We sell ready-to-fly racing drones to clubs and to their pilots, and we stock the spares.
We need a 5-inch FPV racing quadcopter that a club can fly hard, crash and repair the same day.

1. Volume is 1,000 a year. We aim to buy at €240 each, without the battery pack.
2. It belongs to the 210 mm class, measured diagonally between motor axes. With propellers fitted and no pack, it must go into a 300 x 300 x 55 mm tray.
3. Mass without the pack is at most 350 g.
4. It carries our 4-cell, 14.8 V, 1500 mAh pack of 180 g, which has an XT60 connector. Some pilots add a 100 g action camera. Both are held by 20 mm straps.
5. Each rotor gives 11 N of static thrust at full throttle, for a few seconds. All four together lift at least eight times the take-off weight with the pack.
6. It can draw 1,180 W at 14.8 V until the pack is empty.
7. Spares on our shelves must fit: motors with the M3 16 x 19 mm pattern, propellers with a 5 mm bore, and 36 mm square boards with M3 holes on a 30.5 mm square.
8. The pilot's camera has a 26 mm square case, measures 28 mm over its cheeks and has an M2 thread in each side. The pilot sets its tilt anywhere from level to 55° up, at the track, without taking anything apart.
9. A crash that ruins one corner should cost one cheap spare. The pilot fits it with hand tools and no soldering.
10. The 5.8 GHz video and 2.4 GHz control antennas stay clear of the propellers and of the frame.
11. The rotors stop on a radio switch and on loss of the control link.
12. It flies outdoors in dry weather, in air up to 40 °C.

## Design

## What full throttle asks

Four rotors at 11 N give 44 N. I budget 297 g for the craft. Adding up the pieces points nearer 328 g, so I size for about 510 g with the pack. That weighs 5.0 N, and the craft can pull 8.8 g.

Three load cases follow:

- 11 N upward at each motor.
- The 180 g pack at 8.8 g. With the 100 g action camera on board the craft pulls 44 / 6.0 = 7.3 g, so that camera presses with 7.2 N.
- 1,180 / 14.8 = 80 A from the pack, which lasts 1.5 Ah × 3,600 / 80 = 67.5 s.

## Layout inside a 300 mm tray

| Choice | Taken | Alternative | Why it loses |
|---|---|---|---|
| Rotor layout | Square X, motors 148.5 mm apart | Plus shape | One rotor would spin straight ahead of the camera |
| Frame | Four arms on a centre plate | One plate with arms | At least 176 mm square, and one bent corner scraps it |
| Arms and bottom plate | Aluminium 7075-T6 | Carbon laminate | About 35 g lighter, but dearer, and the arm's M3 thread would need an insert |
| Pack | Under the bottom plate | On top | Takes the action camera's place and loads the thin deck |
| Boards | Stacked | Side by side | 2 × 36 = 72 mm; the posts are 58 mm apart |

The 350 g limit leaves room for aluminium's extra 35 g as long as the changes named below stay within 22 g, so the price decides the material.

The propellers sweep 124 mm, so the craft takes up 273 of the tray's 300 mm. Neighbouring discs are 24 mm apart, and the top deck clears them by 5 mm in plan.

## An arm that a pilot can change

The arm is 4 mm thick and 9 mm wide at the waist. Two M3 screws 10 mm apart hold its root, and the outer one also holds a standoff. The weakest section is at that outer hole, 70.8 mm from the motor:

- Moment: 11 × 70.8 = 779 N mm.
- Section: (9 − 3.2) × 4² / 6 = 15.5 mm³.
- Stress: 50 MPa, against a yield of about 500 MPa.

Stiffness decides the thickness. I allow 0.5 mm of lift at the motor. With I = 48 mm⁴ the arm lifts 0.38 mm; at 3 mm thick it would lift 0.9 mm.

The arm has no countersinks, so it works either way up and one shape serves all four corners. To change one, the pilot takes off the pack and its skid plate, cuts a cable tie, takes out six screws with a 2 mm key and moves the motor across with its leads still soldered.

## Turning the propellers

The propeller needs about 0.12 N m at 25,000 rpm, which is 314 W at the shaft. The motor is a direct-drive outrunner with a 22 x 5 mm stator, wound for 2,300 rpm/V:

| | Needed | Given |
|---|---|---|
| Full throttle, seconds | 0.12 N m | 4.15 mN m/A × 30 A = 0.125 N m |
| Continuous | 20 A share of 80 A | 0.083 N m, nearly 8 N of thrust |
| Voltage at 25,000 rpm | 10.9 V | 14.8 V, less sag and resistance |

Two 684 bearings carry the shaft. Thrust pulls the lower one against a shoulder in the motor base, so it doesn't rely on the press fit. The shaft slips through the inner rings, and the rotor lifts off when its end screw is out. Nuts on the clockwise rotors have left-hand threads, so all four tighten in flight.

## Boards, strap and camera between two decks

The speed controller, flight controller and video transmitter stand on one 30.5 mm M3 square. The tallest studs end 24.6 mm above the top of the arms. The 28 mm standoffs leave 3.4 mm over them.

The top deck is 2 mm phenolic, with a 2 mm rail along each side that takes the countersunk screws. It carries only the action camera, held by its own 20 mm strap through two slots.

The pilot's camera pivots on two M2 screws between soft brackets. Each screw squeezes a springy web, and that friction holds the tilt. The camera swings from 7° down to 63° up.

## What each piece is made of

| Piece | Material | Process | What it asks of the shape |
|---|---|---|---|
| Bottom plate, arms | 7075-T6 | Milled, anodised | Flat profiles, rounded inner corners |
| Top plate, rails | Phenolic laminate | Routed | Through cuts, small corner radii |
| Skid plate | PC sheet | Routed | Flat, two slots for the pack's strap |
| Standoffs | 6061-T6 | Turned, anodised | Round, tapped from both ends |
| Motor bases | 6061-T6 | Turned, milled | Bearing seats open to the ends |
| Bells | 7075-T6 | Turned, milled | Windows cut from above |
| Flux rings | Mild steel | Turned | Plain ring, 1.3 mm wall |
| Shafts | Stainless 420 | Turned, hardened, ground | One collar |
| Camera brackets, antenna holder | TPU | Injection moulded | 1° draft, side pin for the bore |
| Propellers | PC | Injection moulded | Blades at least 1 mm thick at mid-section |
| Grip pads | EPDM | Die cut | Flat |
| Speed controller, flight controller | FR4 | Etched, placed, reflowed | Four holes on the 30.5 mm square |

At 4,000 arms a year, milling needs no press tool. One bracket mould serves both sides of the camera. Stators, magnets, bearings, camera, radios, connectors and screws are bought.

## Leads and antennas

Three 20 AWG leads run along the top of each arm, under a tie, to the controller's front or rear edge. Two 12 AWG battery leads are soldered to a tab on its right side, and a tie through the board takes the pull off the joints.

The video antenna's last 26 mm stand behind the frame. The receiver's whip leaves the rear about 19 mm below the propeller hubs.

## Building and servicing

1. Build each motor and screw it to its arm.
2. Fit arms, standoffs and the stack's screws to the bottom plate, strap the skid plate under it, and tape the receiver down between the rear arms.
3. Solder the battery leads to the speed controller on the bench, and coat their joints and the spare battery pads with silicone. Fit it, solder the motor leads, then add the flight controller.
4. Slide the camera and its brackets down the front standoffs.
5. Thread the action camera's strap through the top plate. Add transmitter, antenna, top plate and rails.
6. Test without propellers through a current limiter. Propellers go on last.

## Check against the brief

| Need | Verdict |
|---|---|
| 1. €240 | Not costed, so parts, assembly and spares must be priced before release. Aluminium plates, one arm shape and one bracket mould serve it |
| 2. 210 mm; tray | Met: 273 x 273 x 51 mm |
| 3. 350 g | To be weighed with all changes in: 297 g budgeted, but about 328 g by adding up pieces, which leaves them 22 g |
| 4. Pack, action camera | Provided, not yet proven. Each has its own 20 mm strap, the pack's under the bottom plate and the action camera's on the upper deck. At 8.8 g the pack pulls on its strap with 0.18 × 9.81 × 8.8 = 15.5 N, so the hold of both has to be tested |
| 5. 11 N; eight times weight | Missed until the blade roots are thickened, then to be tested. 44 / 5.0 = 8.8 if the thrust is reached, or 44 / 5.2 = 8.5 with the craft at 350 g. It takes 4 × 29 = 116 A, barely inside the plug's 120 A burst rating |
| 6. 1,180 W | Missed until the speed controller has its heat sink, and missed by the plug: 80 A for 67.5 s is above its 60 A continuous rating, within its 120 A burst rating. May your packs and the craft change to XT90 connectors? |
| 7. Spares | Met for motors and propellers: the arm's slots span 16 to 19 mm, and the shafts are 5 mm. Boards fit the studs, but a flight controller with plain M3 holes goes on without the soft grommets and needs two extra nuts. These must come with the spare, and flight without grommets has to be tried |
| 8. Tilt | Range met: −7° to 63°. The brackets stand 28 mm apart and take M2 screws, so the camera fits. Holding friction to be tested |
| 9. Corner repair | Met for a bent arm, with one key and a new tie. Missed for a ruined motor, whose three leads are soldered. Each lead needs a 30 A plug, on shelf motors too, marked because two swapped leads turn the rotor backwards. How twelve pairs fit on arms 9 mm wide has to be worked out. Spares not costed |
| 10. Antennas | Met by position. The video antenna passes 8 mm outside the propeller discs in plan. The whip's tip lies under one propeller, about 30 mm below its blades |
| 11. Stop | Provided through receiver and flight controller; to be tested |
| 12. 40 °C | To be tested. I estimate 60 °C on the controller at a race's 35 A in 10 m/s of air |

Weak spots, each open until its change or test is done:

- **Arm resonance.** At 29 N/mm with about 40 g on its end, an arm rings near 135 Hz. Hover, near 8,400 rpm, turns at 140 Hz. Balanced rotors and soft grommets under the flight controller don't part the two, so the arm must be made thicker or wider. By how much has to be worked out, and this gets tested first.
- **Thrust.** Ideal flow through a 124 mm disc needs 214 W for 11 N, so 314 W assumes a good propeller. The motor gives only 0.125 / 0.12 = 1.04 times the torque needed. If the measured thrust falls short, the blades or the motor must change.
- **Propeller root.** I estimate up to 50 MPa at full speed, against a yield of 62 MPa. It needs a spin test. 62 / 50 = 1.24 is too little to hold a blade near people, so the root must first be thickened. It already reaches the top of the 9 mm hub, so a taller hub, a longer shaft and the moulding of so thick a root have to be worked out together.
- **Air gap.** Only 0.2 mm separates magnets and stator, so worn bearings will let them touch. Bearing life has to be measured, and a change interval set within it.
- **Still air.** The speed controller has no heat sink and bears full current for about ten seconds on the bench. It needs one sized for 80 A over 67.5 s. The controller's loss at that current has to be worked out, and a sink that fits the 7 mm between the boards. The firmware must reduce power from 100 °C, below the 130 °C or so at which the board softens, without stopping the rotors.
- **No fuse, and only the plug's keyed shape guards against reversed polarity.** A short can start a fire, but a fuse that blows in flight drops the craft, so racers fly without one. Instead, an insulating coat of silicone must cover the controller's battery joints and spare battery pads, on both faces of the board.
- **The pack hits the ground first** in a flat landing. A crushed cell can burn, so a 2 mm polycarbonate skid plate lies under the pack. The pack's strap runs through its slots and holds it with or without the pack, and two rubber pads, 2 mm thick, keep the 1.5 mm strap off the ground. At 36 x 76 mm it suits a pack of about 35 x 75 mm; yours has to be measured. Drop tests must still prove it.

The model that follows doesn't have the thicker blade roots, the stiffer arms, the motor-lead plugs, the controller's heat sink or its silicone coat yet. We can't release it until these are in and tested, the skid plate, the firmware and all else marked for test above are tested too, the craft and its spares are priced, and the connector is settled.

design.py (build123d, millimetres) builds the pieces and their assembly, and ends with product, the parts list, where each made piece names the folder of its shop programs. Its other words: bodies: what moves as one, the first standing still; joins: how the copies of a body hold; joints: a tree, each at 0 in the pose drawn; cables: drawn only; order: each copy with the way it comes from, and how far; show: about six seconds of the product at work; in_place: wound, tied or threaded where it sits; yearly: how many are made in a year; spec: the ratings, loads, sizes and flows of such a product; drives: what moves each axis; tools: tool points with their payload; balances: it walks, flies, swims or balances; tolerances: datums, sizes and fits that matter, by piece. Part 1 of 2:

FILE: design.py
"""5-inch FPV racing quadcopter on a 210 mm true-X frame. The nose points to -y, the craft's left to +x."""
import math

from build123d import *


# ---- Frame
WHEELBASE = 210
MOTOR_XY = WHEELBASE / 2 / math.sqrt(2)
THICK, THIN = 4, 2  # bottom plate and arms; top plate and rails
POST_X, POST_Y, POST_D, POST_L = 19.75, 29, 5, 28
POST_THREAD = 8  # depth of the M3 in each end
M3_HOLE = 3.2
PAD_T = 2  # grip pads for the pack
SKID, SKID_T, SKID_R = (36, 76), 2, 4  # plate under the pack, drawn strapped up without it
SKID_Z = PAD_T  # the craft stands on a second pair of pads, under the skid plate
BOTTOM_Z = SKID_Z + SKID_T + PAD_T
ARM_Z = BOTTOM_Z + THICK
DECK_Z = ARM_Z + THICK
TOP_Z = DECK_Z + POST_L
RAIL_Z = TOP_Z + THIN
ARM_ANGLE = math.degrees(math.atan2(MOTOR_XY - POST_Y, MOTOR_XY - POST_X))
ARM_REACH = math.hypot(MOTOR_XY - POST_X, MOTOR_XY - POST_Y)  # standoff to motor
ROOT_PITCH = 10  # standoff screw to the arm's inner screw
ROOT_X = POST_X - ROOT_PITCH * math.cos(math.radians(ARM_ANGLE))
ROOT_Y = POST_Y - ROOT_PITCH * math.sin(math.radians(ARM_ANGLE))
WAIST = 9
WINDOW, WINDOW_R = (13, 22), 4  # lightening window under the stack
PACK_SLOT, PACK_SLOT_X = (3, 22), 11  # for the pack's strap
STRAP_W, STRAP_T = 20, 1.5
MOTOR_PCD = (16, 19)  # the standard 16 x 19 M3 motor pattern
MOTOR_RELIEF = 7  # clears the shaft's end screw
STRAP_SLOT, STRAP_Y = (22, 3), 20  # for the action camera's 20 mm strap
ANTENNA_HOLE = 6.5  # passes an SMA bulkhead socket
TIE_SLOT, TIE_SLOT_AT = (7, 3), (6, 26)
EAR_SLOT, EAR_SLOT_Y = (5, 2), 22
SINK_D, SINK_H = 6, 1.7  # head of a DIN 7991 M3; under the bottom plate all twelve lie flush, off the pack

# Outlines as (x, y, corner radius)
ARM_OUTLINE = [(-85, -WAIST / 2, 4.4), (-25, -WAIST / 2, 35), (-7.5, -12.3, 7), (1, -10.3, 8), (13.9, -15.3, 4.4), (13.9, -6.8, 4.4),
               (9, 0, 6), (13.9, 6.8, 4.4), (13.9, 16.2, 4.4), (-22, WAIST / 2, 30), (-85, WAIST / 2, 4.4)]
BOTTOM_HALF = [(7.7, -30, 8), (10, -39.5, 1.4), (12.8, -39.5, 1.4), (15, -34, 2.5), (24.8, -34, 5), (24.8, -26, 5), (19, -20, 8),
               (19, 20, 8), (24.8, 26, 5), (24.8, 34, 5), (16, 34, 5), (12, 30.5, 3)]
TOP_SIDE = [(23.3, -32.5, 3.5), (23.3, -27.3, 3.5), (18.5, -22, 6), (18.5, 15, 6), (22.6, 19, 3), (23.3, 32.5, 3.4), (17.8, 32.5, 3.4)]
TOP_HALF = [(8, -30.3, 8.5), (10.6, -40, 1.5), (13.4, -40, 1.5), (14.3, -32.5, 2), *TOP_SIDE, (14.5, 27.8, 2)]
TOP_TAIL = (0, 33, 34)
PAD_HALF = [(8.5, 11.5, 2), (8.5, 26, 2), (15.5, 26, 1.5), (15.5, 30, 1.5)]  # leaves strap and screws free
RAIL_OUTLINE = [(11.7, -32.5, 2.5), *TOP_SIDE, (14.8, 28.2, 1.5), (11.7, 27.5, 2)]

# ---- Motor 2205, 12 slots and 14 poles; heights from the top of the arm
MOTOR_D = 28
BASE_H, BASE_RIM_Z, BASE_FOOT_D = 3.1, 2.3, 25
BASE_WINDOW_D, BASE_RELIEF_D, BASE_CORNER = 25.4, 31.6, 1.7
TUBE_D, TUBE_TOP, STATOR_SEAT_D = 11, 11.6, 12.4
BEARING_D, BEARING_BORE, BEARING_W = 9, 4, 4  # 684ZZ, with C3 play
BALL_D, BALL_PCD = 1.5, 6.4
BEARING_SEAT_D, BEARING_SEAT_BAND = BEARING_D - 0.01, (-0.009, 0.006)  # 9 N7
BEARING_Z = (0.6, TUBE_TOP - BEARING_W)
BEARING_SHOULDER_D = 7.8  # bears on the outer rings only
SIDE_WINDOW = [(-4, 6.6), (3, 6.6), (13, 16.6), (-4, 16.6)]
TIP_WINDOW = [(6.6, -3), (16.6, -13), (16.6, 13), (6.6, 3)]
LEAD_WINDOW = [(-6.6, 3.6), (-16.6, 3.6), (-16.6, -3.6), (-6.6, -3.6)]
STATOR_D, STATOR_H, STATOR_Z, SLOTS = 22, 5, 4.8, 12
TOOTH_W = 2.2  # carries a magnet's flux below the steel's knee; each tooth has 9 turns, in delta
YOKE_D, SHOE, SLOT_GAP = 13.4, 0.6, 1.4
COIL_R, COIL_W, COIL_END = (7.1, 10), 3.5, 1.2
GLUE = 0.04  # play on a bonded diameter
AIR_GAP = 0.2
RING_Z, RING_H = 3.6, 7.2
RING_WALL = 1.3  # carries the magnets' flux below the steel's knee
RING_BORE = MOTOR_D - 2 * RING_WALL
POLES, MAGNET_W, MAGNET_H = 14, 4.2, 6
MAGNET_PLAY = 0.2  # of a magnet between two teeth of the comb, filled by its glue
COMB_H, RING_PLAY = 1.2, 0.02  # the spigot's teeth space the magnets and centre the ring
PUTTY_T, PUTTY_H, PUTTY_ARC = 1, 3, 4
BELL_Z = RING_Z + RING_H
SPIGOT_H, BELL_RIM_Z, BELL_TOP_Z, BELL_TOP_D = 0.8, 11.5, 15.6, 25.2
BELL_ROOM_D, BELL_CEILING, BELL_HUB_D = 23.6, 14.6, 9
SEAT_Z, SEAT_D, SEAT_STEP = 17, 14.6, 0.7
SPOKES, WINDOW_BEVEL_Z = 9, 15.3  # the windows' upper edges are bevelled from this height
BELL_WINDOW = [(11, -2.8, 1.3), (15, -5.4, 0), (15, 5.4, 0), (11, 2.8, 1.3), (11.5, 0, 7)]
SHIM_D, SHIM_T = 5.5, 0.3
COLLAR_D, COLLAR_H, BELL_BORE, PRESS = 7, 0.8, 5.5, 0.03
COLLAR_Z = TUBE_TOP + SHIM_T
JOURNAL_D = BEARING_BORE - 0.01  # ground to slip through the inner rings by hand
END_FLOAT = 0.1  # the end washer seats on the shaft, so its screw never loads the balls
SHAFT_FOOT = BEARING_Z[0] - END_FLOAT
PROP_SHAFT_D, PROP_PITCH, THREAD_Z, SHAFT_TIP = 5, 0.8, 23, 0.5  # M5 propeller shaft and its chamfer
END_THREAD = 6  # depth of the M2 for the end screw
WASHER_T = 0.3
NUT_FLANGE, NUT_AF, NUT_H = 10.6, 8, 6.3
INSERT_D, INSERT_Z, INSERT_H = 6.6, 4.4, 1.6  # the nut's nylon ring

# ---- Propeller 5 x 4.5, three blades; heights from the underside of the hub
BLADES = 3
HUB_D, HUB_H, HUB_BORE, HUB_DRAFT = 14, 9, 5.1, 0.5
SHAFT_TOP = SEAT_Z + HUB_H + NUT_H  # flush with the nut, through its nylon ring
# radius, leading edge (y, z), trailing edge (y, z), thickness along the shaft
# The root flares into a solid hub. At 25,000 rpm a blade pulls 225 N; the root bears under 40 MPa (50 in its corner) of the 62 at which it yields.
BLADE = [(4, 3.9, 5.4, -4.1, 2.8, 7), (6.5, 4.4, 6.4, -4.4, 2.6, 7.2), (8, 4.8, 7.6, -4.7, 2.1, 6.6), (10, 5.3, 9.4, -5.1, 1.5, 5.6),
         (13, 6.2, 12, -5.9, 1.2, 4.4), (17, 7.1, 14.6, -7.2, 1.8, 3), (22, 6.8, 15.5, -8.6, 4.1, 1.9), (30, 5.9, 15.6, -8.9, 7.4, 1.4),
         (40, 4.8, 15.8, -7.4, 10.4, 1.2), (50, 3.6, 16.1, -5.1, 12.7, 1.1), (57, 2.7, 16.1, -3.1, 14.3, 1.1), (60.5, 2, 16.1, -2, 15.1, 1.1),
         (62, 1, 16, -1.4, 15.5, 1.1)]
# Share of the chord, share of the thickness, mm added: a round nose, and a rear kept full enough for the melt up to a short bevel
AEROFOIL = [(0, 0, 0), (0.025, 0.65, 0), (0.1, 0.92, 0), (0.3, 1, 0), (0.55, 0.95, 0.05), (0.8, 0.65, 0.35), (0.92, 0.3, 0.6), (1, 0, 0.3)]
CAMBER = 0.04

# ---- Camera (26 mm case, 28 mm over the cheeks, M12 lens) and its brackets
PIVOT_Y, PIVOT_Z, TILT = -32.5, DECK_Z + 14.35, 58  # a 1.5 hex key passes in front of the standoff
CAMERA_W, CAMERA_CHEEKS, CAMERA_BACK = 26, 28, -7.5
CAMERA_NOSE = [(-0.5, CAMERA_W, CAMERA_W, 3.5), (3.5, 25.6, 20, 6), (7.5, 22.5, 16.4, 7.8), (10.5, 15.4, 15.2, 7.4)]  # along the lens, width, height, radius
LENS_Z, LENS_NECK_D, LENS_D, LENS_HEAD, LENS_FRONT, GLASS_D = CAMERA_NOSE[-1][0], 12, 14, 5.5, 22, 9.6
LOCK_D, LOCK_H, LOCK_FLUTES = 15, 2.4, 24
SEAM_Z, SEAM_W, MICROPHONE_AT, MICROPHONE_D = -4.5, 0.3, (-7.8, -5.8), 1.5  # joint of the back cover; hole beside the lens
CAMERA_THREAD, LENS_IN = 5, 4  # depths of the M2 in each cheek and of the M12 x 0.5 lens mount
BRACKET_T, BRACKET_WEB, BRACKET_RECESS_D, M2_HOLE = 2.9, 1.5, 5.2, 2.2
WEB_SQUEEZE = 0.2  # the washer is drawn so far into the web, whose spring keeps the tilt
BRACKET_H, EYE_D, EYE_H, EYE_GRIP, BRACKET_R = 18.4, 8.8, 2.4, 0.3, 0.7
BRACKET_BACK, BRACKET_DRAFT = CAMERA_CHEEKS / 2 - POST_X, 1
BRACKET_OUTLINE = [(2.5, -BRACKET_H / 2, 0), (2.5, BRACKET_H / 2, 0), (-4.6, BRACKET_H / 2, 0), (-7.1, 4.5, 6), (-7.1, -4.5, 6), (-4.6, -BRACKET_H / 2, 0)]

# ---- Stack on the standard 30.5 mm M3 square
STACK, BOARD, BOARD_T, BOARD_R = 30.5, 36, 1.6, 2.5
SPACER_AF, SPACER_H, SPACER_STUD, SPACER_THREAD = 5, 6, 6, 5
GROMMET_HOLE, GROMMET_FOOT, GROMMET_LIP = 4, (5.4, 1), (4.6, 0.4)
ESC_Z = ARM_Z + SPACER_H
FC_Z = ESC_Z + BOARD_T + SPACER_H + GROMMET_FOOT[1]
TAB_X, TAB_W = 24, 14
BATTERY_PAD = (20.5, 3.8)  # the left tab's pads stay spare
EAR_X, EAR_Y = -27.5, (-2, 22)  # a second tab on the right takes leads, tie and capacitor, clear of the strap
LEAD_PAD = (-19, 5.6)  # between its two pads
BATTERY_HOLE, PHASE_HOLE = 3.3, 1.8  # plated, for the leads
PHASE_PITCH, PHASE_Y = 3.9, 16.2  # motor pads on the front and rear edges
SOCKET_DEPTH, SOCKET_H, SOCKET_ROOM, PLUG_OUT = 4.25, 2.9, (3, 1.7), 1.8  # JST SH, 1 mm pitch
PLUG_GRIP = 0.06  # the plug's side ribs
# pins, way that the mouth faces, place along that edge, on top or underneath
SOCKETS = {"spare ports": (10, 0, -4.6, 1), "gps": (5, 0, 6, 1),
           "led": (5, 0, -7.6, -1), "aux": (5, 0, 0.5, -1), "buzzer": (4, 0, 8.1, -1),
           "esc": (8, 180, 7, -1), "camera": (4, 180, 7.5, 1), "video": (4, 90, 7.6, 1), "receiver": (4, 90, 0, 1)}
CAP_D, CAP_L, CAP_LEGS, CAP_HOLE, CAP_AT = 8, 12, 3.5, 0.9, (-22.7, 17)  # stands on the right tab, bedded in adhesive
XT60, XT60_PITCH, XT60_CUP, SHEATH_L = (16, 15.6, 8.2), 7.2, 4, 7  # XT60H: its sheath covers the solder cups
XT60_AT, XT60_TURN, XT60_DROOP = (-40, 19), -70, 35  # droops to the floor on leads too short to reach a propeller
BATTERY_LEAD_D, RELIEF_X, RELIEF_PITCH = 4.4, -24.7, 10  # 12 AWG; a tie through two holes in the tab takes the pull off the joints
RELIEF_LOOP = [(-4.5, 0, 0), (4.5, 0, 0), (4.5, BOARD_T + BATTERY_LEAD_D, 2), (-4.5, BOARD_T + BATTERY_LEAD_D, 2)]

# ---- Radios. Both leave the top plate's underside free for its strap, and their antennas stand out behind the frame
VTX, VTX_CAN, VTX_JACK_X = (18, 36, 1.2), (10, 22, 2.5), -10  # half-width board on the two right-hand posts of the stack
VTX_Z = FC_Z + BOARD_T + GROMMET_LIP[1] + SPACER_H
MMCX, COAX_D = 3.4, 1.1
ANTENNA_D, ANTENNA_L, ANTENNA_Y = 3.5, 37, -4.5  # its last 26 mm are the dipole
HOLDER_Z, HOLDER_H, HOLDER_REACH, HOLDER_SLEEVE_D, HOLDER_TURN = DECK_Z + 9, 7, 5.5, 6.5, -20  # on the rear right standoff
RX, RX_AT, RX_TAPE, TAPE_T = (10, 18, 3), (-2, 22.5), (8, 16), 0.8  # on the bottom plate, between the rear arms
WHIP_D, WHIP_L, WHIP_X, WHIP_TURN = 1.6, 36, -3, 30

# ---- Motor leads, 20 AWG; places along the arm from the motor
LEAD_D, LEAD_PITCH, LEAD_Z = 1.7, 1.8, 1.15
LEAD_OUT, SLEEVE_AT, SLEEVE_L, TIE_AT = -9.4, -11, 9, -64
TIE_W, TIE_T, TIE_HEAD = 2.5, 0.8, (4.2, 3.6, 3.6)
TIE_LOOP = [(-WAIST / 2, 0, 0), (WAIST / 2, 0, 0), (WAIST / 2, 5.8, 1), (2.7, 7.6, 1), (1.2, 7.6, 1), (-WAIST / 2, THICK, 0)]

# name: side (x), end (y), hand (1 anticlockwise from above), angle of the first blade, angle of the first bell window
ROTORS = {"front right": (-1, -1, 1, 43, 5), "front left": (1, -1, -1, 197, 2), "rear left": (1, 1, 1, 71, 10), "rear right": (-1, 1, -1, 253, -1)}
UP = (Align.CENTER, Align.CENTER, Align.MIN)
DOWN = (Align.CENTER, Align.CENTER, Align.MAX)


def outline(corners):
    """A closed sketch through (x, y, corner radius)."""
    with BuildSketch() as sketch:
        Polygon(*[c[:2] for c in corners], align=None)
        for x, y, r in corners:
            if r:
                fillet(sketch.vertices().sort_by_distance((x, y, 0))[0], r)
    return sketch.sketch


def mirrored(corners):
    return [(-x, y, r) for x, y, r in reversed(corners)]


def four(x, y):
    return [(sx * x, sy * y) for sx, sy, *_ in ROTORS.values()]


def polar(r, angle):
    return r * math.cos(math.radians(angle)), r * math.sin(math.radians(angle))


def section(points):
    """Half section (radius, z) of a round piece."""
    with BuildSketch(Plane.XZ) as sketch:
        Polygon(*points, align=None)
    return sketch.sketch


MOTOR_HOLES = [polar(MOTOR_PCD[1 - k % 2] / 2, 45 + 90 * k) for k in range(4)]
BOTTOM_HOLES = four(POST_X, POST_Y) + four(ROOT_X, ROOT_Y) + four(STACK / 2, STACK / 2)
LEAD_PADS = [(LEAD_PAD[0], LEAD_PAD[1] + way * XT60_PITCH / 2) for way in (1, -1)]
RELIEF_HOLES = [(RELIEF_X, LEAD_PAD[1] + way * RELIEF_PITCH / 2) for way in (1, -1)]
BASE_WINDOWS = [SIDE_WINDOW, [(x, -y) for x, y in reversed(SIDE_WINDOW)], TIP_WINDOW, LEAD_WINDOW]


# ---------------------------------------------------------------- frame
def make_bottom_plate():
    with BuildPart() as plate:
        with BuildSketch():
            add(outline(BOTTOM_HALF + mirrored(BOTTOM_HALF)))
            RectangleRounded(*WINDOW, WINDOW_R, mode=Mode.SUBTRACT)
            with GridLocations(2 * PACK_SLOT_X, 0, 2, 1):
                RectangleRounded(*PACK_SLOT, 1.3, mode=Mode.SUBTRACT)
        extrude(amount=THICK)
        with Locations(*BOTTOM_HOLES), Locations(Rot(180, 0, 0)):
            CounterSinkHole(M3_HOLE / 2, SINK_D / 2, counter_sink_angle=90)
    return plate.part


def make_grip_pad():
    with BuildPart() as pad:
        with BuildSketch():
            add(outline(PAD_HALF + mirrored(PAD_HALF)))
        extrude(amount=PAD_T)
    return pad.part


def make_skid_plate():
    """The pack's strap runs through its slots."""
    with BuildPart() as plate:
        with BuildSketch():
            RectangleRounded(*SKID, SKID_R)
            with GridLocations(2 * PACK_SLOT_X, 0, 2, 1):
                RectangleRounded(*PACK_SLOT, 1, mode=Mode.SUBTRACT)
        extrude(amount=SKID_T)
    return plate.part


def make_battery_strap():
    """Round the bottom plate and the skid plate; origin on the bottom plate's underside."""
    span, low = 2 * PACK_SLOT_X - PACK_SLOT[0], SKID_Z - BOTTOM_Z
    with BuildPart() as strap:
        with BuildSketch(Plane.XZ):
            with Locations((0, (THICK + low) / 2)):
                RectangleRounded(span + 2 * STRAP_T, THICK - low + 2 * STRAP_T, STRAP_T)
                Rectangle(span, THICK - low, mode=Mode.SUBTRACT)
        extrude(amount=STRAP_W / 2, both=True)
    return strap.part


def make_action_camera_strap():
    """Round the top plate, through its two slots."""
    span = 2 * STRAP_Y - STRAP_SLOT[1]
    with BuildPart() as band:
        with BuildSketch(Plane.YZ):
            with Locations((0, THIN / 2)):
                RectangleRounded(span + 2 * STRAP_T, THIN + 2 * STRAP_T, STRAP_T)
                Rectangle(span, THIN, mode=Mode.SUBTRACT)
        extrude(amount=STRAP_W / 2, both=True)
    return band.part


def make_arm():
    """Origin on the motor's axis, +x outward. Two of the four are turned over."""
    with BuildPart() as arm:
        with BuildSketch():
            add(outline(ARM_OUTLINE))
            with PolarLocations(sum(MOTOR_PCD) / 4, 4, 45):
                SlotCenterToCenter((MOTOR_PCD[1] - MOTOR_PCD[0]) / 2, M3_HOLE, mode=Mode.SUBTRACT)
        extrude(amount=THICK)
        Hole(MOTOR_RELIEF / 2)
        with Locations((-ARM_REACH, 0)):
            Hole(M3_HOLE / 2)
        with Locations((-ARM_REACH - ROOT_PITCH, 0)):
            Hole(1.5)  # tapped M3
    return arm.part


def make_top_plate():
    with BuildPart() as plate:
        with BuildSketch():
            add(outline([*TOP_HALF, TOP_TAIL, *mirrored(TOP_HALF)]))
            with GridLocations(0, 2 * STRAP_Y, 1, 2):
                RectangleRounded(*STRAP_SLOT, 0.9, mode=Mode.SUBTRACT)
            with Locations((0, STRAP_Y)):
                Circle(ANTENNA_HOLE / 2, mode=Mode.SUBTRACT)
            with Locations(TIE_SLOT_AT, (-TIE_SLOT_AT[0], TIE_SLOT_AT[1])):
                SlotOverall(*TIE_SLOT, rotation=90, mode=Mode.SUBTRACT)
            with Locations((POST_X, EAR_SLOT_Y), (-POST_X, EAR_SLOT_Y)):
                SlotOverall(*EAR_SLOT, rotation=90, mode=Mode.SUBTRACT)
        extrude(amount=THIN)
        with Locations(*four(POST_X, POST_Y)):
            Hole(M3_HOLE / 2)
    return plate.part


def make_left_rail():
    with BuildPart() as rail:
        with BuildSketch():
            add(outline(RAIL_OUTLINE))
            with Locations((POST_X, EAR_SLOT_Y)):
                SlotOverall(*EAR_SLOT, rotation=90, mode=Mode.SUBTRACT)
        extrude(amount=THIN)
        with Locations((POST_X, POST_Y, THIN), (POST_X, -POST_Y, THIN)):
            CounterSinkHole(M3_HOLE / 2, SINK_D / 2, counter_sink_angle=90)
    return rail.part


def make_right_rail():
    with BuildPart() as rail:
        add(make_left_rail())
        mirror(about=Plane.YZ, mode=Mode.REPLACE)
    return rail.part


def make_standoff():
    with BuildPart() as post:
        Cylinder(POST_D / 2, POST_L, align=UP)
        chamfer(post.edges().filter_by(GeomType.CIRCLE), 0.3)
        Cylinder(1.5, POST_THREAD, align=UP, mode=Mode.SUBTRACT)
        with Locations((0, 0, POST_L)):
            Cylinder(1.5, POST_THREAD, align=DOWN, mode=Mode.SUBTRACT)
    return post.part


def make_camera_bracket():
    """Origin on the standoff's axis at the pivot's height. The same piece, turned over, serves the other side."""
    back, tip, slope = BRACKET_BACK, EYE_D / 2, math.tan(math.radians(BRACKET_DRAFT))
    root, lean, outer, inner = tip - slope * back, slope * (tip - back), BRACKET_H / 2, BRACKET_H / 2 - EYE_H
    with BuildSketch(Plane.XZ) as outside:
        Polygon((back, -outer), (tip, lean - outer), (tip, outer - lean), (back, outer), align=None)
    with BuildPart() as bracket:
        with BuildSketch(Plane.XY.offset(-outer)):
            Circle(tip)
            Polygon((back, -root), (0, -tip), (0, tip), (back, root), align=None)
        extrude(amount=BRACKET_H)
        with BuildSketch(Plane.XZ):
            Polygon((back, -inner), (tip, -inner - lean), (tip, inner + lean), (back, inner), align=None)
        extrude(amount=EYE_D, both=True, mode=Mode.SUBTRACT)
        extrude(outside.sketch, EYE_D, both=True, mode=Mode.INTERSECT)
        fillet(bracket.edges().filter_by(lambda edge: edge.bounding_box().size.X > 1 and edge.bounding_box().size.Z < 1), BRACKET_R)
        with BuildSketch(Plane.YZ.offset(back)):
            add(outline(BRACKET_OUTLINE))
        extrude(amount=BRACKET_T)
        extrude(outside.sketch, EYE_D, both=True, mode=Mode.INTERSECT)
        Hole((POST_D - EYE_GRIP) / 2)
        with Locations(Plane.YZ.offset(back + BRACKET_T)), Locations((PIVOT_Y + POST_Y, 0)):
            CounterBoreHole(M2_HOLE / 2, BRACKET_RECESS_D / 2, BRACKET_T - BRACKET_WEB)
    return bracket.part


def make_antenna_holder():
    """Origin on the standoff's axis; the sleeve for the antenna lies along y."""
    rim, half, lean = EYE_D / 2, HOLDER_H / 2, EYE_D / 2 * math.tan(math.radians(BRACKET_DRAFT))
    with BuildPart() as holder:
        Cylinder(rim, HOLDER_H)
        with BuildSketch(Plane.YZ):
            Polygon((-rim, lean - half), (0, -half), (rim, lean - half), (rim, half - lean), (0, half), (-rim, half - lean), align=None)
        extrude(amount=EYE_D, both=True, mode=Mode.INTERSECT)
        with BuildSketch(Plane.XZ):
            with Locations((HOLDER_REACH, 0)):
                Circle(HOLDER_SLEEVE_D / 2)
        extrude(amount=rim, both=True, taper=BRACKET_DRAFT)
        Hole((POST_D - EYE_GRIP) / 2)
        with Locations(Plane.XZ), Locations((HOLDER_REACH, 0)):
            Hole((ANTENNA_D - EYE_GRIP) / 2)
    return holder.part


# ---------------------------------------------------------------- motor
def base_window(corners, diameter):
    with BuildSketch() as window:
        Polygon(*corners, align=None)
        with Locations(Rot(0, 0, 45)):
            Circle(diameter / 2, mode=Mode.INTERSECT)
        fillet(window.vertices(), BASE_CORNER)
    return window.sketch


def make_motor_base():
    """The leads leave toward -x."""
    seat, shoulder, lead = BEARING_SEAT_D / 2, BEARING_SHOULDER_D / 2, 0.3
    with BuildPart() as base:
        revolve(section([(seat + lead, 0), (BASE_FOOT_D / 2, 0), (MOTOR_D / 2, BASE_RIM_Z), (MOTOR_D / 2, BASE_H), (STATOR_SEAT_D / 2, BASE_H),
                         (STATOR_SEAT_D / 2, STATOR_Z), (TUBE_D / 2, STATOR_Z), (TUBE_D / 2, TUBE_TOP - lead), (TUBE_D / 2 - lead, TUBE_TOP),
                         (seat + lead, TUBE_TOP), (seat, TUBE_TOP - lead), (seat, BEARING_Z[1]), (shoulder, BEARING_Z[1]),
                         (shoulder, BEARING_Z[0] + BEARING_W), (seat, BEARING_Z[0] + BEARING_W), (seat, lead)]), Axis.Z)
        for corners in BASE_WINDOWS:
            extrude(base_window(corners, BASE_RELIEF_D), BASE_RIM_Z, mode=Mode.SUBTRACT)
            extrude(base_window(corners, BASE_WINDOW_D), BASE_H, mode=Mode.SUBTRACT)
        with Locations(*MOTOR_HOLES):
            Hole(1.5)
    return base.part


def magnet_pocket():
    """The gap between two teeth of the bell's comb, run out at both ends."""
    with BuildSketch() as pocket:
        with Locations((RING_BORE / 2 - 1, 0)):
            RectangleRounded(7, MAGNET_W + MAGNET_PLAY, 1.7)
    return pocket.sketch


def make_bell():
    hub_z, comb_z, spigot, lead = COLLAR_Z + COLLAR_H, BELL_Z - SPIGOT_H - COMB_H, (RING_BORE - RING_PLAY) / 2, 0.3
    with BuildPart() as bevel:
        with BuildSketch(Plane.XY.offset(WINDOW_BEVEL_Z)):
            add(outline(BELL_WINDOW))
        extrude(amount=1, taper=-45)
    with BuildPart() as bell:
        revolve(section([(BELL_BORE / 2 + lead, hub_z), (BELL_HUB_D / 2, hub_z), (BELL_HUB_D / 2, BELL_CEILING), (BELL_ROOM_D / 2, BELL_CEILING),
                         (BELL_ROOM_D / 2, comb_z), (spigot, comb_z), (spigot, BELL_Z),
                         (MOTOR_D / 2, BELL_Z), (MOTOR_D / 2, BELL_RIM_Z), (BELL_TOP_D / 2, BELL_TOP_Z), (SEAT_D / 2, SEAT_Z - SEAT_STEP),
                         (SEAT_D / 2, SEAT_Z - lead), (SEAT_D / 2 - lead, SEAT_Z), (BELL_BORE / 2, SEAT_Z), (BELL_BORE / 2, hub_z + lead)]), Axis.Z)
        with BuildSketch(Plane.XY.offset(BELL_RIM_Z)):
            with PolarLocations(0, SPOKES):
                add(outline(BELL_WINDOW))
        extrude(amount=SEAT_Z - BELL_RIM_Z, mode=Mode.SUBTRACT)
        with PolarLocations(0, SPOKES):
            add(bevel.part, mode=Mode.SUBTRACT)
        with BuildSketch(Plane.XY.offset(comb_z)):
            with PolarLocations(0, POLES):
                add(magnet_pocket())
        extrude(amount=COMB_H, mode=Mode.SUBTRACT)
    return bell.part


def make_flux_ring():
    with BuildPart() as ring:
        with Locations((0, 0, RING_Z)):
            Cylinder(MOTOR_D / 2, RING_H, align=UP)
        Hole(RING_BORE / 2)
        chamfer(ring.edges().filter_by(GeomType.CIRCLE), 0.2)
    return ring.part


def make_shaft():
    """Both hands have this shape; they differ in the M5 thread."""
    hub_z, seat, stub, lead = COLLAR_Z + COLLAR_H, (BELL_BORE + PRESS) / 2, PROP_SHAFT_D / 2, 0.3
    with BuildPart() as shaft:
        revolve(section([(0, SHAFT_FOOT), (JOURNAL_D / 2 - lead, SHAFT_FOOT), (JOURNAL_D / 2, SHAFT_FOOT + lead), (JOURNAL_D / 2, COLLAR_Z),
                         (COLLAR_D / 2, COLLAR_Z), (COLLAR_D / 2, hub_z), (seat, hub_z), (seat, SEAT_Z - 0.8), (stub, SEAT_Z - 0.2),
                         (stub, SHAFT_TOP - SHAFT_TIP), (stub - SHAFT_TIP, SHAFT_TOP), (0, SHAFT_TOP)]), Axis.Z)
        with Locations((0, 0, SHAFT_FOOT)):
            Cylinder(1, END_THREAD, align=UP, mode=Mode.SUBTRACT)
    return shaft.part


def make_stator_core():
    with BuildPart() as core:
        with BuildSketch(Plane.XY.offset(STATOR_Z)):
            Circle(STATOR_D / 2)
            Circle(STATOR_D / 2 - SHOE, mode=Mode.SUBTRACT)
            with PolarLocations(STATOR_D / 2, SLOTS, 180 / SLOTS):
                Rectangle(3 * SHOE, SLOT_GAP, mode=Mode.SUBTRACT)
            with PolarLocations(0, SLOTS):
                Rectangle(STATOR_D / 2 - SHOE / 2, TOOTH_W, align=(Align.MIN, Align.CENTER))
            Circle(YOKE_D / 2)
            Circle((TUBE_D + GLUE) / 2, mode=Mode.SUBTRACT)
        extrude(amount=STATOR_H)
    return core.part


def make_stator_winding():
    """Twelve coils, the ring of wires that links them, and the soldered lead-out."""
    with BuildPart() as coil:
        with BuildSketch(Plane.YZ.offset(COIL_R[0])):
            with Locations((0, STATOR_Z + STATOR_H / 2)):
                RectangleRounded(COIL_W, STATOR_H + 2 * COIL_END, 1.4)
                Rectangle(TOOTH_W, STATOR_H, mode=Mode.SUBTRACT)
        extrude(amount=COIL_R[1] - COIL_R[0])
    with BuildPart() as winding:
        with PolarLocations(0, SLOTS):
            add(coil.part)
        low = STATOR_Z - COIL_END
        revolve(section([(6.6, low + 0.2), (7.5, low + 0.2), (7.5, low + 1), (6.6, low + 1)]), Axis.Z)
        with Locations((LEAD_OUT, 0, 0.3)):
            Box(1.8, 3 * LEAD_PITCH, low + 0.3, align=(Align.MIN, Align.CENTER, Align.MIN))
    return winding.part


def make_magnet():
    with BuildPart() as magnet:
        with BuildSketch(Plane.XY.offset(BELL_Z - SPIGOT_H)):
            Circle((RING_BORE - GLUE) / 2)
            Circle(STATOR_D / 2 + AIR_GAP, mode=Mode.SUBTRACT)
            Rectangle(RING_BORE, MAGNET_W, align=(Align.MIN, Align.CENTER), mode=Mode.INTERSECT)
        extrude(amount=-MAGNET_H)
    return magnet.part


def make_balancing_putty():
    """Between two magnets, on the rotor's light side."""
    outer, low = RING_BORE / 2, BELL_Z - SPIGOT_H - MAGNET_H
    with BuildPart() as putty:
        revolve(section([(outer - PUTTY_T, low), (outer, low), (outer, low + PUTTY_H), (outer - PUTTY_T, low + PUTTY_H)]), Axis.Z, PUTTY_ARC)
    return putty.part


def make_ring(outside, bore, height):
    """Shims, washers and the nuts' nylon rings."""
    with BuildPart() as ring:
        Cylinder(outside / 2, height, align=UP)
        Hole(bore / 2)
    return ring.part


def make_bearing_ring(outer):
    with BuildPart() as ring:
        add(make_ring(BEARING_D, BALL_PCD - 0.4, BEARING_W) if outer else make_ring(BALL_PCD - 0.8, BEARING_BORE, BEARING_W))
        with Locations((0, 0, BEARING_W / 2)):
            Torus(BALL_PCD / 2, BALL_D / 2 + 0.05 * (not outer), mode=Mode.ADD if outer else Mode.SUBTRACT)
    return ring.part


def make_prop_nut():
    with BuildPart() as nut:
        with BuildSketch():
            RegularPolygon(NUT_AF / 2, 6, major_radius=False)
        extrude(amount=4.4)
        revolve(section([(0, 0), (4.7, 0), (4.7, 3.9), (3.9, 4.4), (0, 4.4)]), Axis.Z, mode=Mode.INTERSECT)
        revolve(section([(0, 0), (NUT_FLANGE / 2, 0), (NUT_FLANGE / 2, 0.7), (3.9, 1.4), (3.9, NUT_H), (0, NUT_H)]), Axis.Z)
        fillet(nut.edges().group_by(Axis.Z)[-1], 0.7)
        with Locations((0, 0, NUT_H)):
            CounterBoreHole(PROP_SHAFT_D / 2, 3, 0.4)
        with Locations((0, 0, INSERT_Z)):
            Cylinder(INSERT_D / 2, INSERT_H, align=UP, mode=Mode.SUBTRACT)
    return nut.part


# ---------------------------------------------------------------- propeller
def faired(rows, steps=3):
    """More rows between the given ones, on curves that never overshoot them."""
    rates = [[(v - u) / (b[0] - a[0]) for u, v in zip(a, b)] for a, b in zip(rows, rows[1:])]
    slopes = [rates[0], *([2 * p * q / (p + q) if p * q > 0 else 0 for p, q in zip(a, b)] for a, b in zip(rates, rates[1:])), rates[-1]]
    return [[u + t * t * (3 - 2 * t) * (v - u) + t * (1 - t) * (b[0] - a[0]) * ((1 - t) * p - t * q) for u, v, p, q in zip(a, b, start, end)]
            for a, b, start, end in zip(rows, rows[1:], slopes, slopes[1:]) for t in (k / steps for k in range(steps))] + [rows[-1]]


def mean_line(row, hand):
    """Points (radius, y, z, half thickness) from the leading to the trailing edge."""
    r, ly, lz, ty, tz, thick = row
    chord = math.hypot(ly - ty, lz - tz)
    return [(r, hand * (ly + s * (ty - ly)), lz + s * (tz - lz) + 4 * CAMBER * chord * s * (1 - s), (share * thick + added) / 2)
            for s, share, added in AEROFOIL]


def aerofoil(row, hand):
    """One curve from the trailing edge round the nose and back."""
    upper, lower = ([(r, y, z + way * half) for r, y, z, half in mean_line(row, hand)] for way in (1, -1))
    steps = [math.sqrt(s) for s, *_ in AEROFOIL]
    skin = Edge.make_spline(upper[::-1] + lower[1:], parameters=[1 - s for s in steps[::-1]] + [1 + s for s in steps[1:]])
    return Face(Wire([skin, Edge.make_line(lower[-1], upper[-1])]))


def make_propeller(hand):
    with BuildPart() as blade:
        loft([aerofoil(row, hand) for row in faired(BLADE)])
    taper = HUB_H * math.tan(math.radians(HUB_DRAFT))
    with BuildPart() as prop:
        Cone(HUB_D / 2, HUB_D / 2 - taper, HUB_H, rotation=(0, 0, 180 / BLADES), align=UP)
        fillet(prop.edges().group_by(Axis.Z)[-1], 0.5)
        with PolarLocations(0, BLADES):
            add(blade.part)
        Cone(HUB_BORE / 2, HUB_BORE / 2 + taper, HUB_H, align=UP, mode=Mode.SUBTRACT)
    return prop.part


def make_propeller_ccw():
    return make_propeller(1)


def make_propeller_cw():
    return make_propeller(-1)


# ---------------------------------------------------------------- camera: origin on the pivot, the lens along +z
def make_camera_case():
    with BuildPart() as case:
        for z, width, height, radius in CAMERA_NOSE:
            with BuildSketch(Plane.XY.offset(z)):
                RectangleRounded(width, height, radius)
        loft()
        with BuildSketch(Plane.XY.offset(CAMERA_BACK)):
            RectangleRounded(*CAMERA_NOSE[0][1:])
        extrude(amount=CAMERA_NOSE[0][0] - CAMERA_BACK)
        chamfer(case.edges().group_by(Axis.Z)[0], 1.5)
        with BuildSketch(Plane.XY.offset(SEAM_Z)):
            Rectangle(CAMERA_CHEEKS, CAMERA_CHEEKS)
            RectangleRounded(CAMERA_W - 2 * SEAM_W, CAMERA_W - 2 * SEAM_W, CAMERA_NOSE[0][3] - SEAM_W, mode=Mode.SUBTRACT)
        extrude(amount=SEAM_W, mode=Mode.SUBTRACT)
        with Locations((*MICROPHONE_AT, LENS_Z)):
            Hole(MICROPHONE_D / 2, LENS_IN + 1)
        Cylinder(3.6, CAMERA_CHEEKS, rotation=(0, 90, 0))
        with Locations(Plane.YZ.offset(CAMERA_CHEEKS / 2), Plane.ZY.offset(CAMERA_CHEEKS / 2)):
            Cylinder(1, CAMERA_THREAD, align=DOWN, mode=Mode.SUBTRACT)
        with Locations((0, 0, LENS_Z)):
            Hole(LENS_NECK_D / 2, LENS_IN + 1)
    return case.part


def make_camera_lens():
    head = LENS_FRONT - LENS_HEAD
    with BuildPart() as lens:
        revolve(section([(0, LENS_Z - LENS_IN), (LENS_NECK_D / 2, LENS_Z - LENS_IN), (LENS_NECK_D / 2, head), (LENS_D / 2 - 0.4, head), (LENS_D / 2, head + 0.4),
                         (LENS_D / 2, LENS_FRONT - 0.4), (LENS_D / 2 - 0.4, LENS_FRONT), (GLASS_D / 2 + 0.3, LENS_FRONT),
                         (GLASS_D / 2, LENS_FRONT - 0.5), (GLASS_D / 2, LENS_FRONT - 1.5), (0, LENS_FRONT - 1.5)]), Axis.Z)
    return lens.part


def make_lens_glass():
    low = LENS_FRONT - 1.5
    with BuildPart() as glass:
        with BuildSketch(Plane.XZ):
            with BuildLine():
                Polyline((0, LENS_FRONT - 0.1), (0, low), (GLASS_D / 2, low), (GLASS_D / 2, low + 0.4))
                TangentArc((0, LENS_FRONT - 0.1), (GLASS_D / 2, low + 0.4), tangent=(1, 0))
            make_face()
        revolve(axis=Axis.Z)
    return glass.part


def make_lock_ring():
    with BuildPart() as ring:
        with BuildSketch(Plane.XY.offset(LENS_Z)):
            Circle(LOCK_D / 2)
            Circle(LENS_NECK_D / 2, mode=Mode.SUBTRACT)
            with PolarLocations(LOCK_D / 2, LOCK_FLUTES, 180 / LOCK_FLUTES):
                Circle(0.5, mode=Mode.SUBTRACT)
        extrude(amount=LOCK_H)
    return ring.part


# ---------------------------------------------------------------- boards and electrics
def make_esc_board():
    edge = BOARD / 2
    with BuildPart() as board:
        with BuildSketch():
            add(outline([(-edge, -edge, BOARD_R), (edge, -edge, BOARD_R), (edge, -TAB_W / 2, 1), (TAB_X, -TAB_W / 2, 1),
                         (TAB_X, TAB_W / 2, 1), (edge, TAB_W / 2, 1), (edge, edge, BOARD_R), (-edge, edge, 1.5),
                         (-edge, EAR_Y[1], 1.5), (EAR_X, EAR_Y[1], BOARD_R), (EAR_X, EAR_Y[0], BOARD_R), (-edge, EAR_Y[0], 1)]))
        extrude(amount=BOARD_T)
        with GridLocations(STACK, STACK, 2, 2):
            Hole(M3_HOLE / 2)
        with Locations((BATTERY_PAD[0], 0)), GridLocations(0, 2 * BATTERY_PAD[1], 1, 2):
            Hole(BATTERY_HOLE / 2)
        with Locations(*LEAD_PADS):
            Hole(BATTERY_HOLE / 2)
        with Locations(*RELIEF_HOLES):
            Hole(M3_HOLE / 2)
        with GridLocations(PHASE_PITCH, 2 * PHASE_Y, 6, 2):
            Hole(PHASE_HOLE / 2)
        with Locations(CAP_AT), GridLocations(0, CAP_LEGS, 1, 2):
            Hole(CAP_HOLE / 2)
    return board.part


def make_fc_board():
    with BuildPart() as board:
        with BuildSketch():
            RectangleRounded(BOARD, BOARD, BOARD_R)
        extrude(amount=BOARD_T)
        with GridLocations(STACK, STACK, 2, 2):
            Hole(GROMMET_HOLE / 2)
    return board.part


def make_spacer(across_flats=SPACER_AF, height=SPACER_H):
    with BuildPart() as spacer:
        with BuildSketch():
            RegularPolygon(across_flats / 2, 6, major_radius=False)
        extrude(amount=height)
        Hole(1.5)
    return spacer.part


def make_stud_spacer():
    with BuildPart() as spacer:
        with BuildSketch():
            RegularPolygon(SPACER_AF / 2, 6, major_radius=False)
        extrude(amount=SPACER_H)
        Cylinder(1.5, SPACER_H + SPACER_STUD, align=UP)
        chamfer(spacer.edges().group_by(Axis.Z)[-1], 0.3)
        Cylinder(1.5, SPACER_THREAD, align=UP, mode=Mode.SUBTRACT)
    return spacer.part


def make_grommet():
    (foot_d, foot_h), (lip_d, lip_h) = GROMMET_FOOT, GROMMET_LIP
    with BuildPart() as grommet:
        revolve(section([(1.45, -foot_h), (foot_d / 2, -foot_h), (foot_d / 2, 0), (GROMMET_HOLE / 2, 0), (GROMMET_HOLE / 2, BOARD_T),
                         (lip_d / 2, BOARD_T), (lip_d / 2, BOARD_T + lip_h), (1.45, BOARD_T + lip_h)]), Axis.Z)
    return grommet.part


def make_socket(pins):
    """JST SH, side entry: it stands on z = 0, and its mouth at x = 0 faces +x."""
    with BuildPart() as socket:
        Box(SOCKET_DEPTH, pins + 2, SOCKET_H, align=(Align.MAX, Align.CENTER, Align.MIN))
        with Locations((0, 0, SOCKET_H / 2)):
            Box(SOCKET_ROOM[0], pins + 0.6, SOCKET_ROOM[1], align=(Align.MAX, Align.CENTER, Align.CENTER), mode=Mode.SUBTRACT)
    return socket.part


def make_plug(pins):
    """JST SH housing, in its socket's coordinates."""
    with BuildPart() as plug:
        with Locations((0, 0, SOCKET_H / 2)):
            Box(SOCKET_ROOM[0], pins + 0.6 + PLUG_GRIP, SOCKET_ROOM[1], align=(Align.MAX, Align.CENTER, Align.CENTER))
            Box(PLUG_OUT, pins + 2, SOCKET_H - 0.4, align=(Align.MIN, Align.CENTER, Align.CENTER))
    return plug.part


def make_capacitor():
    """It stands on z = 0; its legs go down through the board and are clipped."""
    with BuildPart() as can:
        Cylinder(CAP_D / 2, CAP_L, align=UP)
        fillet(can.edges().filter_by(GeomType.CIRCLE), 0.6)
        with GridLocations(0, CAP_LEGS, 1, 2):
            Cylinder(0.3, BOARD_T + 0.8, align=DOWN)
    return can.part


def make_video_transmitter():
    """Origin on the stack's axis: board, screening can, and the MMCX jack with the antenna's angled plug in it."""
    with BuildPart() as transmitter:
        with BuildSketch():
            with Locations(((VTX[0] - BOARD) / 2, 0)):
                RectangleRounded(*VTX[:2], BOARD_R)
        extrude(amount=VTX[2])
        with Locations((-STACK / 2, 0)), GridLocations(0, STACK, 1, 2):
            Hole(M3_HOLE / 2)
        with Locations((VTX[0] - BOARD / 2 - 1, 0, VTX[2])):
            Box(*VTX_CAN, align=(Align.MAX, Align.CENTER, Align.MIN))
        with Locations((VTX_JACK_X, VTX[1] / 2, VTX[2])):
            Box(MMCX, 2 * MMCX + 1, MMCX, align=UP)
    return transmitter.part


def make_video_antenna():
    """Sleeved dipole on a stiff stalk, along +y."""
    with BuildPart() as antenna:
        with BuildSketch(Plane.ZX):
            Circle(ANTENNA_D / 2)
        extrude(amount=ANTENNA_L)
        fillet(antenna.edges().filter_by(GeomType.CIRCLE), 0.8)
    return antenna.part


def make_receiver():
    """A board in shrink sleeve, with its whip antenna in a stiff sleeve."""
    with BuildPart() as receiver:
        Box(*RX, align=UP)
        fillet(receiver.edges().filter_by(Axis.Y), 1)
        with Locations(Pos(WHIP_X, RX[1] / 2 - 1, RX[2] / 2) * Rot(0, 0, WHIP_TURN) * Rot(-90, 0, 0)):
            Cylinder(WHIP_D / 2, WHIP_L, align=UP)
    return receiver.part


def make_receiver_tape():
    with BuildPart() as tape:
        Box(*RX_TAPE, TAPE_T, align=UP)
    return tape.part


def make_battery_plug():
    """XT60, male: the mouth faces -x, and the solder cups begin at x = 0. Plus is the square side, at +y; minus is the chamfered side."""
    length, width, height = XT60
    shell = [(2.5 - width / 2, 0, 0.5), (width / 2, 0, 0.5), (width / 2, height, 0.5), (2.5 - width / 2, height, 0.5), (-width / 2, height - 2.5, 0.5), (-width / 2, 2.5, 0.5)]
    with BuildPart() as plug:
        with BuildSketch(Plane.YZ) as body:
            add(outline(shell))
        extrude(amount=-length)
        with BuildSketch(Plane.YZ.offset(-length)):
            with Locations((0, height / 2)):
                RectangleRounded(width - 2, height - 2, 2.5)
        extrude(amount=8, mode=Mode.SUBTRACT)
        with BuildSketch(Plane.YZ.offset(1 - length)):
            with Locations((XT60_PITCH / 2, height / 2), (-XT60_PITCH / 2, height / 2)):
                Circle(1.75)
        extrude(amount=length - 1 + XT60_CUP)
    return plug.part


def make_plug_sheath():
    """In the plug's coordinates."""
    with BuildPart() as sheath:
        with BuildSketch(Plane.YZ):
            with Locations((0, XT60[2] / 2)):
                RectangleRounded(*XT60[1:], 2.5)
                with GridLocations(XT60_PITCH, 0, 2, 1):
                    Circle(BATTERY_LEAD_D / 2 + 0.2, mode=Mode.SUBTRACT)
        extrude(amount=SHEATH_L)
    return sheath.part


def make_lead_sleeve():
    with BuildPart() as sleeve:
        with BuildSketch(Plane.YZ.offset(SLEEVE_AT)):
            with Locations((0, LEAD_Z)):
                SlotCenterToCenter(2 * LEAD_PITCH + 0.6, 2 * LEAD_Z)
                SlotCenterToCenter(2 * LEAD_PITCH + 0.2, LEAD_D + 0.1, mode=Mode.SUBTRACT)
        extrude(amount=-SLEEVE_L)
    return sleeve.part


def make_cable_tie(corners, head_z):
    """Drawn tight round the corners (y, z, radius), with its head on the +y side."""
    with BuildPart() as tie:
        with Locations((0, corners[1][0] + 0.3, head_z)):
            Box(*TIE_HEAD, align=(Align.CENTER, Align.MIN, Align.MIN))
        fillet(tie.edges(), 0.6)
        with BuildSketch(Plane.YZ):
            loop = add(outline(corners))
            offset(amount=TIE_T)
            add(loop, mode=Mode.SUBTRACT)
        extrude(amount=TIE_W / 2, both=True)
    return tie.part


# ---------------------------------------------------------------- fasteners
def make_screw(d, length, head_d, head_h, key, kind="cap"):
    """Origin under the head (on top of a countersunk one); the shank points to -z."""
    top = 0 if kind == "countersunk" else head_h
    with BuildPart() as screw:
        with BuildSketch(Plane.XZ):
            with BuildLine():
                tip = [(0, top), (0, -length), (0.38 * d, -length), (d / 2, 0.12 * d - length)]
                if kind == "countersunk":
                    Polyline(*tip, (d / 2, (d - head_d) / 2), (head_d / 2, 0), close=True)
                elif kind == "cap":
                    Polyline(*tip, (d / 2, 0), (head_d / 2, 0), (head_d / 2, 0.9 * top), (head_d / 2 - 0.1 * top, top), close=True)
                else:
                    Polyline((0.23 * head_d, top), *tip, (d / 2, 0), (head_d / 2, 0), (head_d / 2, 0.15 * top))
                    RadiusArc((0.23 * head_d, top), (head_d / 2, 0.15 * top), head_d / 2)
            make_face()
        revolve(axis=Axis.Z)
        with BuildSketch(Plane.XY.offset(top)):
            RegularPolygon(key / 2, 6, major_radius=False)
        extrude(amount=-0.6 * head_h, mode=Mode.SUBTRACT)
    return screw.part


# ---------------------------------------------------------------- places
def motor_place(side, end, z=DECK_Z):
    """On the motor's axis, +x outward along the arm."""
    x, y = polar(1, ARM_ANGLE)
    return Pos(side * MOTOR_XY, end * MOTOR_XY, z) * Rot(0, 0, math.degrees(math.atan2(end * y, side * x)))


def socket_place(name, board_z=FC_Z, face=None):
    pins, way, along, own_face = SOCKETS[name]
    on_top = (face or own_face) > 0
    return Rot(0, 0, way) * Pos(BOARD / 2, along, board_z + BOARD_T * on_top) * Rot(0 if on_top else 180, 0, 0)


MOTORS = [motor_place(side, end) for side, end, *_ in ROTORS.values()]
ARMS = [motor_place(side, end, ARM_Z) if side == end else motor_place(side, end) * Rot(180, 0, 0) for side, end, *_ in ROTORS.values()]
BELLS = [Pos(side * MOTOR_XY, end * MOTOR_XY, DECK_Z) * Rot(0, 0, window) for side, end, _, _, window in ROTORS.values()]
PROPS = [Pos(side * MOTOR_XY, end * MOTOR_XY, DECK_Z + SEAT_Z) * Rot(0, 0, blade) for side, end, _, blade, _ in ROTORS.values()]
TIES = [motor_place(side, end, ARM_Z) * Pos(TIE_AT, 0, 0) * Rot(0, 0, 0 if side > 0 else 180) for side, end, *_ in ROTORS.values()]
CAMERA = Pos(0, PIVOT_Y, PIVOT_Z) * Rot(90 - TILT, 0, 0)
CAMERA_SOCKET = CAMERA * Pos(-3, 3, CAMERA_BACK) * Rot(0, 180, 0)
ESC_SOCKET = socket_place("esc", ESC_Z, 1)
HOLDER = Pos(-POST_X, POST_Y, HOLDER_Z) * Rot(0, 0, HOLDER_TURN)
ANTENNA, ANTENNA_WAY = HOLDER * Pos(HOLDER_REACH, ANTENNA_Y, 0), (*polar(1, 90 + HOLDER_TURN), 0)
BATTERY_PLUG = Pos(*XT60_AT, XT60[0] * math.sin(math.radians(XT60_DROOP))) * Rot(0, 0, XT60_TURN) * Rot(0, -XT60_DROOP, 0)
FLIP = Rot(180, 0, 0)

if __name__ == "__main__":
    arm, standoff, bracket = make_arm(), make_standoff(), make_camera_bracket()
    base, bell, flux_ring, shaft = make_motor_base(), make_bell(), make_flux_ring(), make_shaft()
    core, winding, magnet = make_stator_core(), make_stator_winding(), make_magnet()
    outer_ring, inner_ring = make_bearing_ring(True), make_bearing_ring(False)
    shim, washer = make_ring(SHIM_D, BEARING_BORE + 0.1, SHIM_T), make_ring(5, M2_HOLE, WASHER_T)
    prop_ccw, prop_cw, prop_nut = make_propeller_ccw(), make_propeller_cw(), make_prop_nut()

    putty, insert, pad = make_balancing_putty(), make_ring(INSERT_D, PROP_SHAFT_D, INSERT_H), make_grip_pad()
    spacer, stack_nut, grommet = make_spacer(), make_spacer(5.5, 2.4), make_grommet()
    sleeve, stud_spacer = make_lead_sleeve(), make_stud_spacer()
    front_tie, rear_tie = make_cable_tie(TIE_LOOP, THICK), make_cable_tie(TIE_LOOP, 1.2)
    socket_4, socket_5, socket_8, plug_4, plug_8 = make_socket(4), make_socket(5), make_socket(8), make_plug(4), make_plug(8)
    motor_screw = make_screw(3, 7, 5.7, 1.65, 2, "button")
    root_screw, top_screw, post_screw, stack_screw = (make_screw(3, length, SINK_D, SINK_H, 2, "countersunk") for length in (8, 10, 14, 16))
    end_screw, camera_screw = (make_screw(2, length, 3.8, 2, 1.5) for length in (5, 6))
    posts, roots, stack = four(POST_X, POST_Y), four(ROOT_X, ROOT_Y), four(STACK / 2, STACK / 2)
    cheek = CAMERA_CHEEKS / 2 + BRACKET_WEB - WEB_SQUEEZE

    assembly = Compound(children=[
        Pos(0, 0, BOTTOM_Z) * make_bottom_plate(),  # Bottom plate-1
        *[place * arm for place in ARMS],  # Arm
        *[Pos(0, 0, z) * Rot(0, 0, turn) * pad for z in (BOTTOM_Z - PAD_T, 0) for turn in (0, 180)],  # Grip pad
        Pos(0, 0, SKID_Z) * make_skid_plate(),  # Skid plate-1
        Pos(0, 0, BOTTOM_Z) * make_battery_strap(),  # Battery strap-1
        *[Pos(x, y, BOTTOM_Z) * FLIP * root_screw for x, y in roots],  # Root screw
        *[Pos(x, y, BOTTOM_Z) * FLIP * post_screw for x, y in posts],  # Standoff screw
        *[Pos(x, y, DECK_Z) * standoff for x, y in posts],  # Standoff
        Pos(0, 0, TOP_Z) * make_top_plate(),  # Top plate-1
        Pos(0, 0, TOP_Z) * make_action_camera_strap(),  # Action camera strap-1
        Pos(0, 0, RAIL_Z) * make_left_rail(),  # Left rail-1
        Pos(0, 0, RAIL_Z) * make_right_rail(),  # Right rail-1
        *[Pos(x, y, RAIL_Z + THIN) * top_screw for x, y in posts],  # Top screw
        *[place * base for place in MOTORS],  # Motor base
        *[place * Pos(x, y, -THICK) * FLIP * motor_screw for place in MOTORS for x, y in MOTOR_HOLES],  # Motor screw
        *[place * core for place in MOTORS],  # Stator core
        *[place * winding for place in MOTORS],  # Stator winding
        *[place * Pos(0, 0, z) * outer_ring for place in MOTORS for z in BEARING_Z],  # Bearing outer ring
        *[place * Pos(0, 0, z) * inner_ring for place in MOTORS for z in BEARING_Z],  # Bearing inner ring
        *[place * Pos(0, 0, TUBE_TOP) * shim for place in MOTORS],  # Shim
        *[place * Pos(0, 0, SHAFT_FOOT - WASHER_T) * washer for place in MOTORS],  # End washer
        *[place * Pos(0, 0, SHAFT_FOOT - WASHER_T) * FLIP * end_screw for place in MOTORS],  # End screw
        *[place * shaft for place in BELLS[0::2]],  # Right-hand shaft
        *[place * shaft for place in BELLS[1::2]],  # Left-hand shaft
        *[place * bell for place in BELLS],  # Bell
        *[place * flux_ring for place in BELLS],  # Flux ring
        *[place * Rot(0, 0, 360 / POLES * k) * magnet for place in BELLS for k in range(POLES)],  # Magnet
        *[place * Rot(0, 0, 180 / POLES - PUTTY_ARC / 2) * putty for place in BELLS],  # Balancing putty
        PROPS[0] * prop_ccw,  # Red propeller CCW-1
        PROPS[1] * prop_cw,  # Red propeller CW-1
        PROPS[2] * prop_ccw,  # Green propeller CCW-1
        PROPS[3] * prop_cw,  # Green propeller CW-1
        *[place * Pos(0, 0, SEAT_Z + HUB_H) * prop_nut for place in BELLS[0::2]],  # Right-hand nut
        *[place * Pos(0, 0, SEAT_Z + HUB_H) * prop_nut for place in BELLS[1::2]],  # Left-hand nut
        *[place * Pos(0, 0, SEAT_Z + HUB_H + INSERT_Z) * insert for place in BELLS[0::2]],  # Right-hand nut ring
        *[place * Pos(0, 0, SEAT_Z + HUB_H + INSERT_Z) * insert for place in BELLS[1::2]],  # Left-hand nut ring
        *[place * sleeve for place in MOTORS],  # Lead sleeve
        *[place * front_tie for place in TIES[:2]],  # Front cable tie
        *[place * rear_tie for place in TIES[2:]],  # Rear cable tie
        Pos(RELIEF_X, LEAD_PAD[1], ESC_Z) * Rot(0, 0, 180) * make_cable_tie(RELIEF_LOOP, BOARD_T),  # Battery cable tie-1
        *[Pos(x, y, BOTTOM_Z) * FLIP * stack_screw for x, y in stack],  # Stack screw
        *[Pos(x, y, ARM_Z) * Rot(0, 0, 30) * spacer for x, y in stack],  # Spacer
        *[Pos(x, y, ESC_Z + BOARD_T) * Rot(0, 0, 30) * stud_spacer for x, y in stack],  # Stud spacer
        Pos(0, 0, ESC_Z) * make_esc_board(),  # ESC board-1
        Pos(*CAP_AT, ESC_Z + BOARD_T) * make_capacitor(),  # Capacitor-1
        Pos(0, 0, FC_Z) * make_fc_board(),  # Flight controller board-1
        *[Pos(x, y, FC_Z) * grommet for x, y in stack],  # Grommet
        *[Pos(x, y, VTX_Z - SPACER_H) * Rot(0, 0, 30) * stud_spacer for x, y in stack if x < 0],  # Transmitter spacer
        *[Pos(x, y, VTX_Z + VTX[2]) * Rot(0, 0, 30) * stack_nut for x, y in stack if x < 0],  # Stack nut
        socket_place("spare ports") * make_socket(10),  # Socket 10 way-1
        *[socket_place(name) * socket_5 for name in ("gps", "led", "aux")],  # Socket 5 way
        *[socket_place(name) * socket_4 for name in ("buzzer", "camera", "video", "receiver")],  # Socket 4 way
        *[place * socket_8 for place in (socket_place("esc"), ESC_SOCKET)],  # Socket 8 way
        *[place * plug_8 for place in (socket_place("esc"), ESC_SOCKET)],  # Plug 8 way
        *[place * plug_4 for place in (socket_place("camera"), socket_place("video"), socket_place("receiver"), CAMERA_SOCKET)],  # Plug 4 way
        Pos(POST_X, -POST_Y, PIVOT_Z) * bracket,  # Camera bracket-1
        Pos(-POST_X, -POST_Y, PIVOT_Z) * Rot(0, 180, 0) * bracket,  # Camera bracket-2
        CAMERA * make_camera_case(),  # Camera case-1
        CAMERA * make_camera_lens(),  # Camera lens-1
        CAMERA * make_lens_glass(),  # Lens glass-1
        CAMERA * make_lock_ring(),  # Lens lock ring-1
        CAMERA_SOCKET * socket_4,  # Camera socket-1
        *[CAMERA * Rot(0, way * 90, 0) * Pos(0, 0, cheek) * washer for way in (1, -1)],  # Camera washer
        *[CAMERA * Rot(0, way * 90, 0) * Pos(0, 0, cheek + WASHER_T) * camera_screw for way in (1, -1)],  # Camera screw
        Pos(0, 0, VTX_Z) * make_video_transmitter(),  # Video transmitter-1
        HOLDER * make_antenna_holder(),  # Antenna holder-1
        ANTENNA * make_video_antenna(),  # Video antenna-1
        Pos(*RX_AT, ARM_Z) * make_receiver_tape(),  # Receiver tape-1
        Pos(*RX_AT, ARM_Z + TAPE_T) * make_receiver(),  # Receiver-1
        BATTERY_PLUG * make_battery_plug(),  # Battery plug-1
        BATTERY_PLUG * make_plug_sheath(),  # Plug sheath-1
    ])
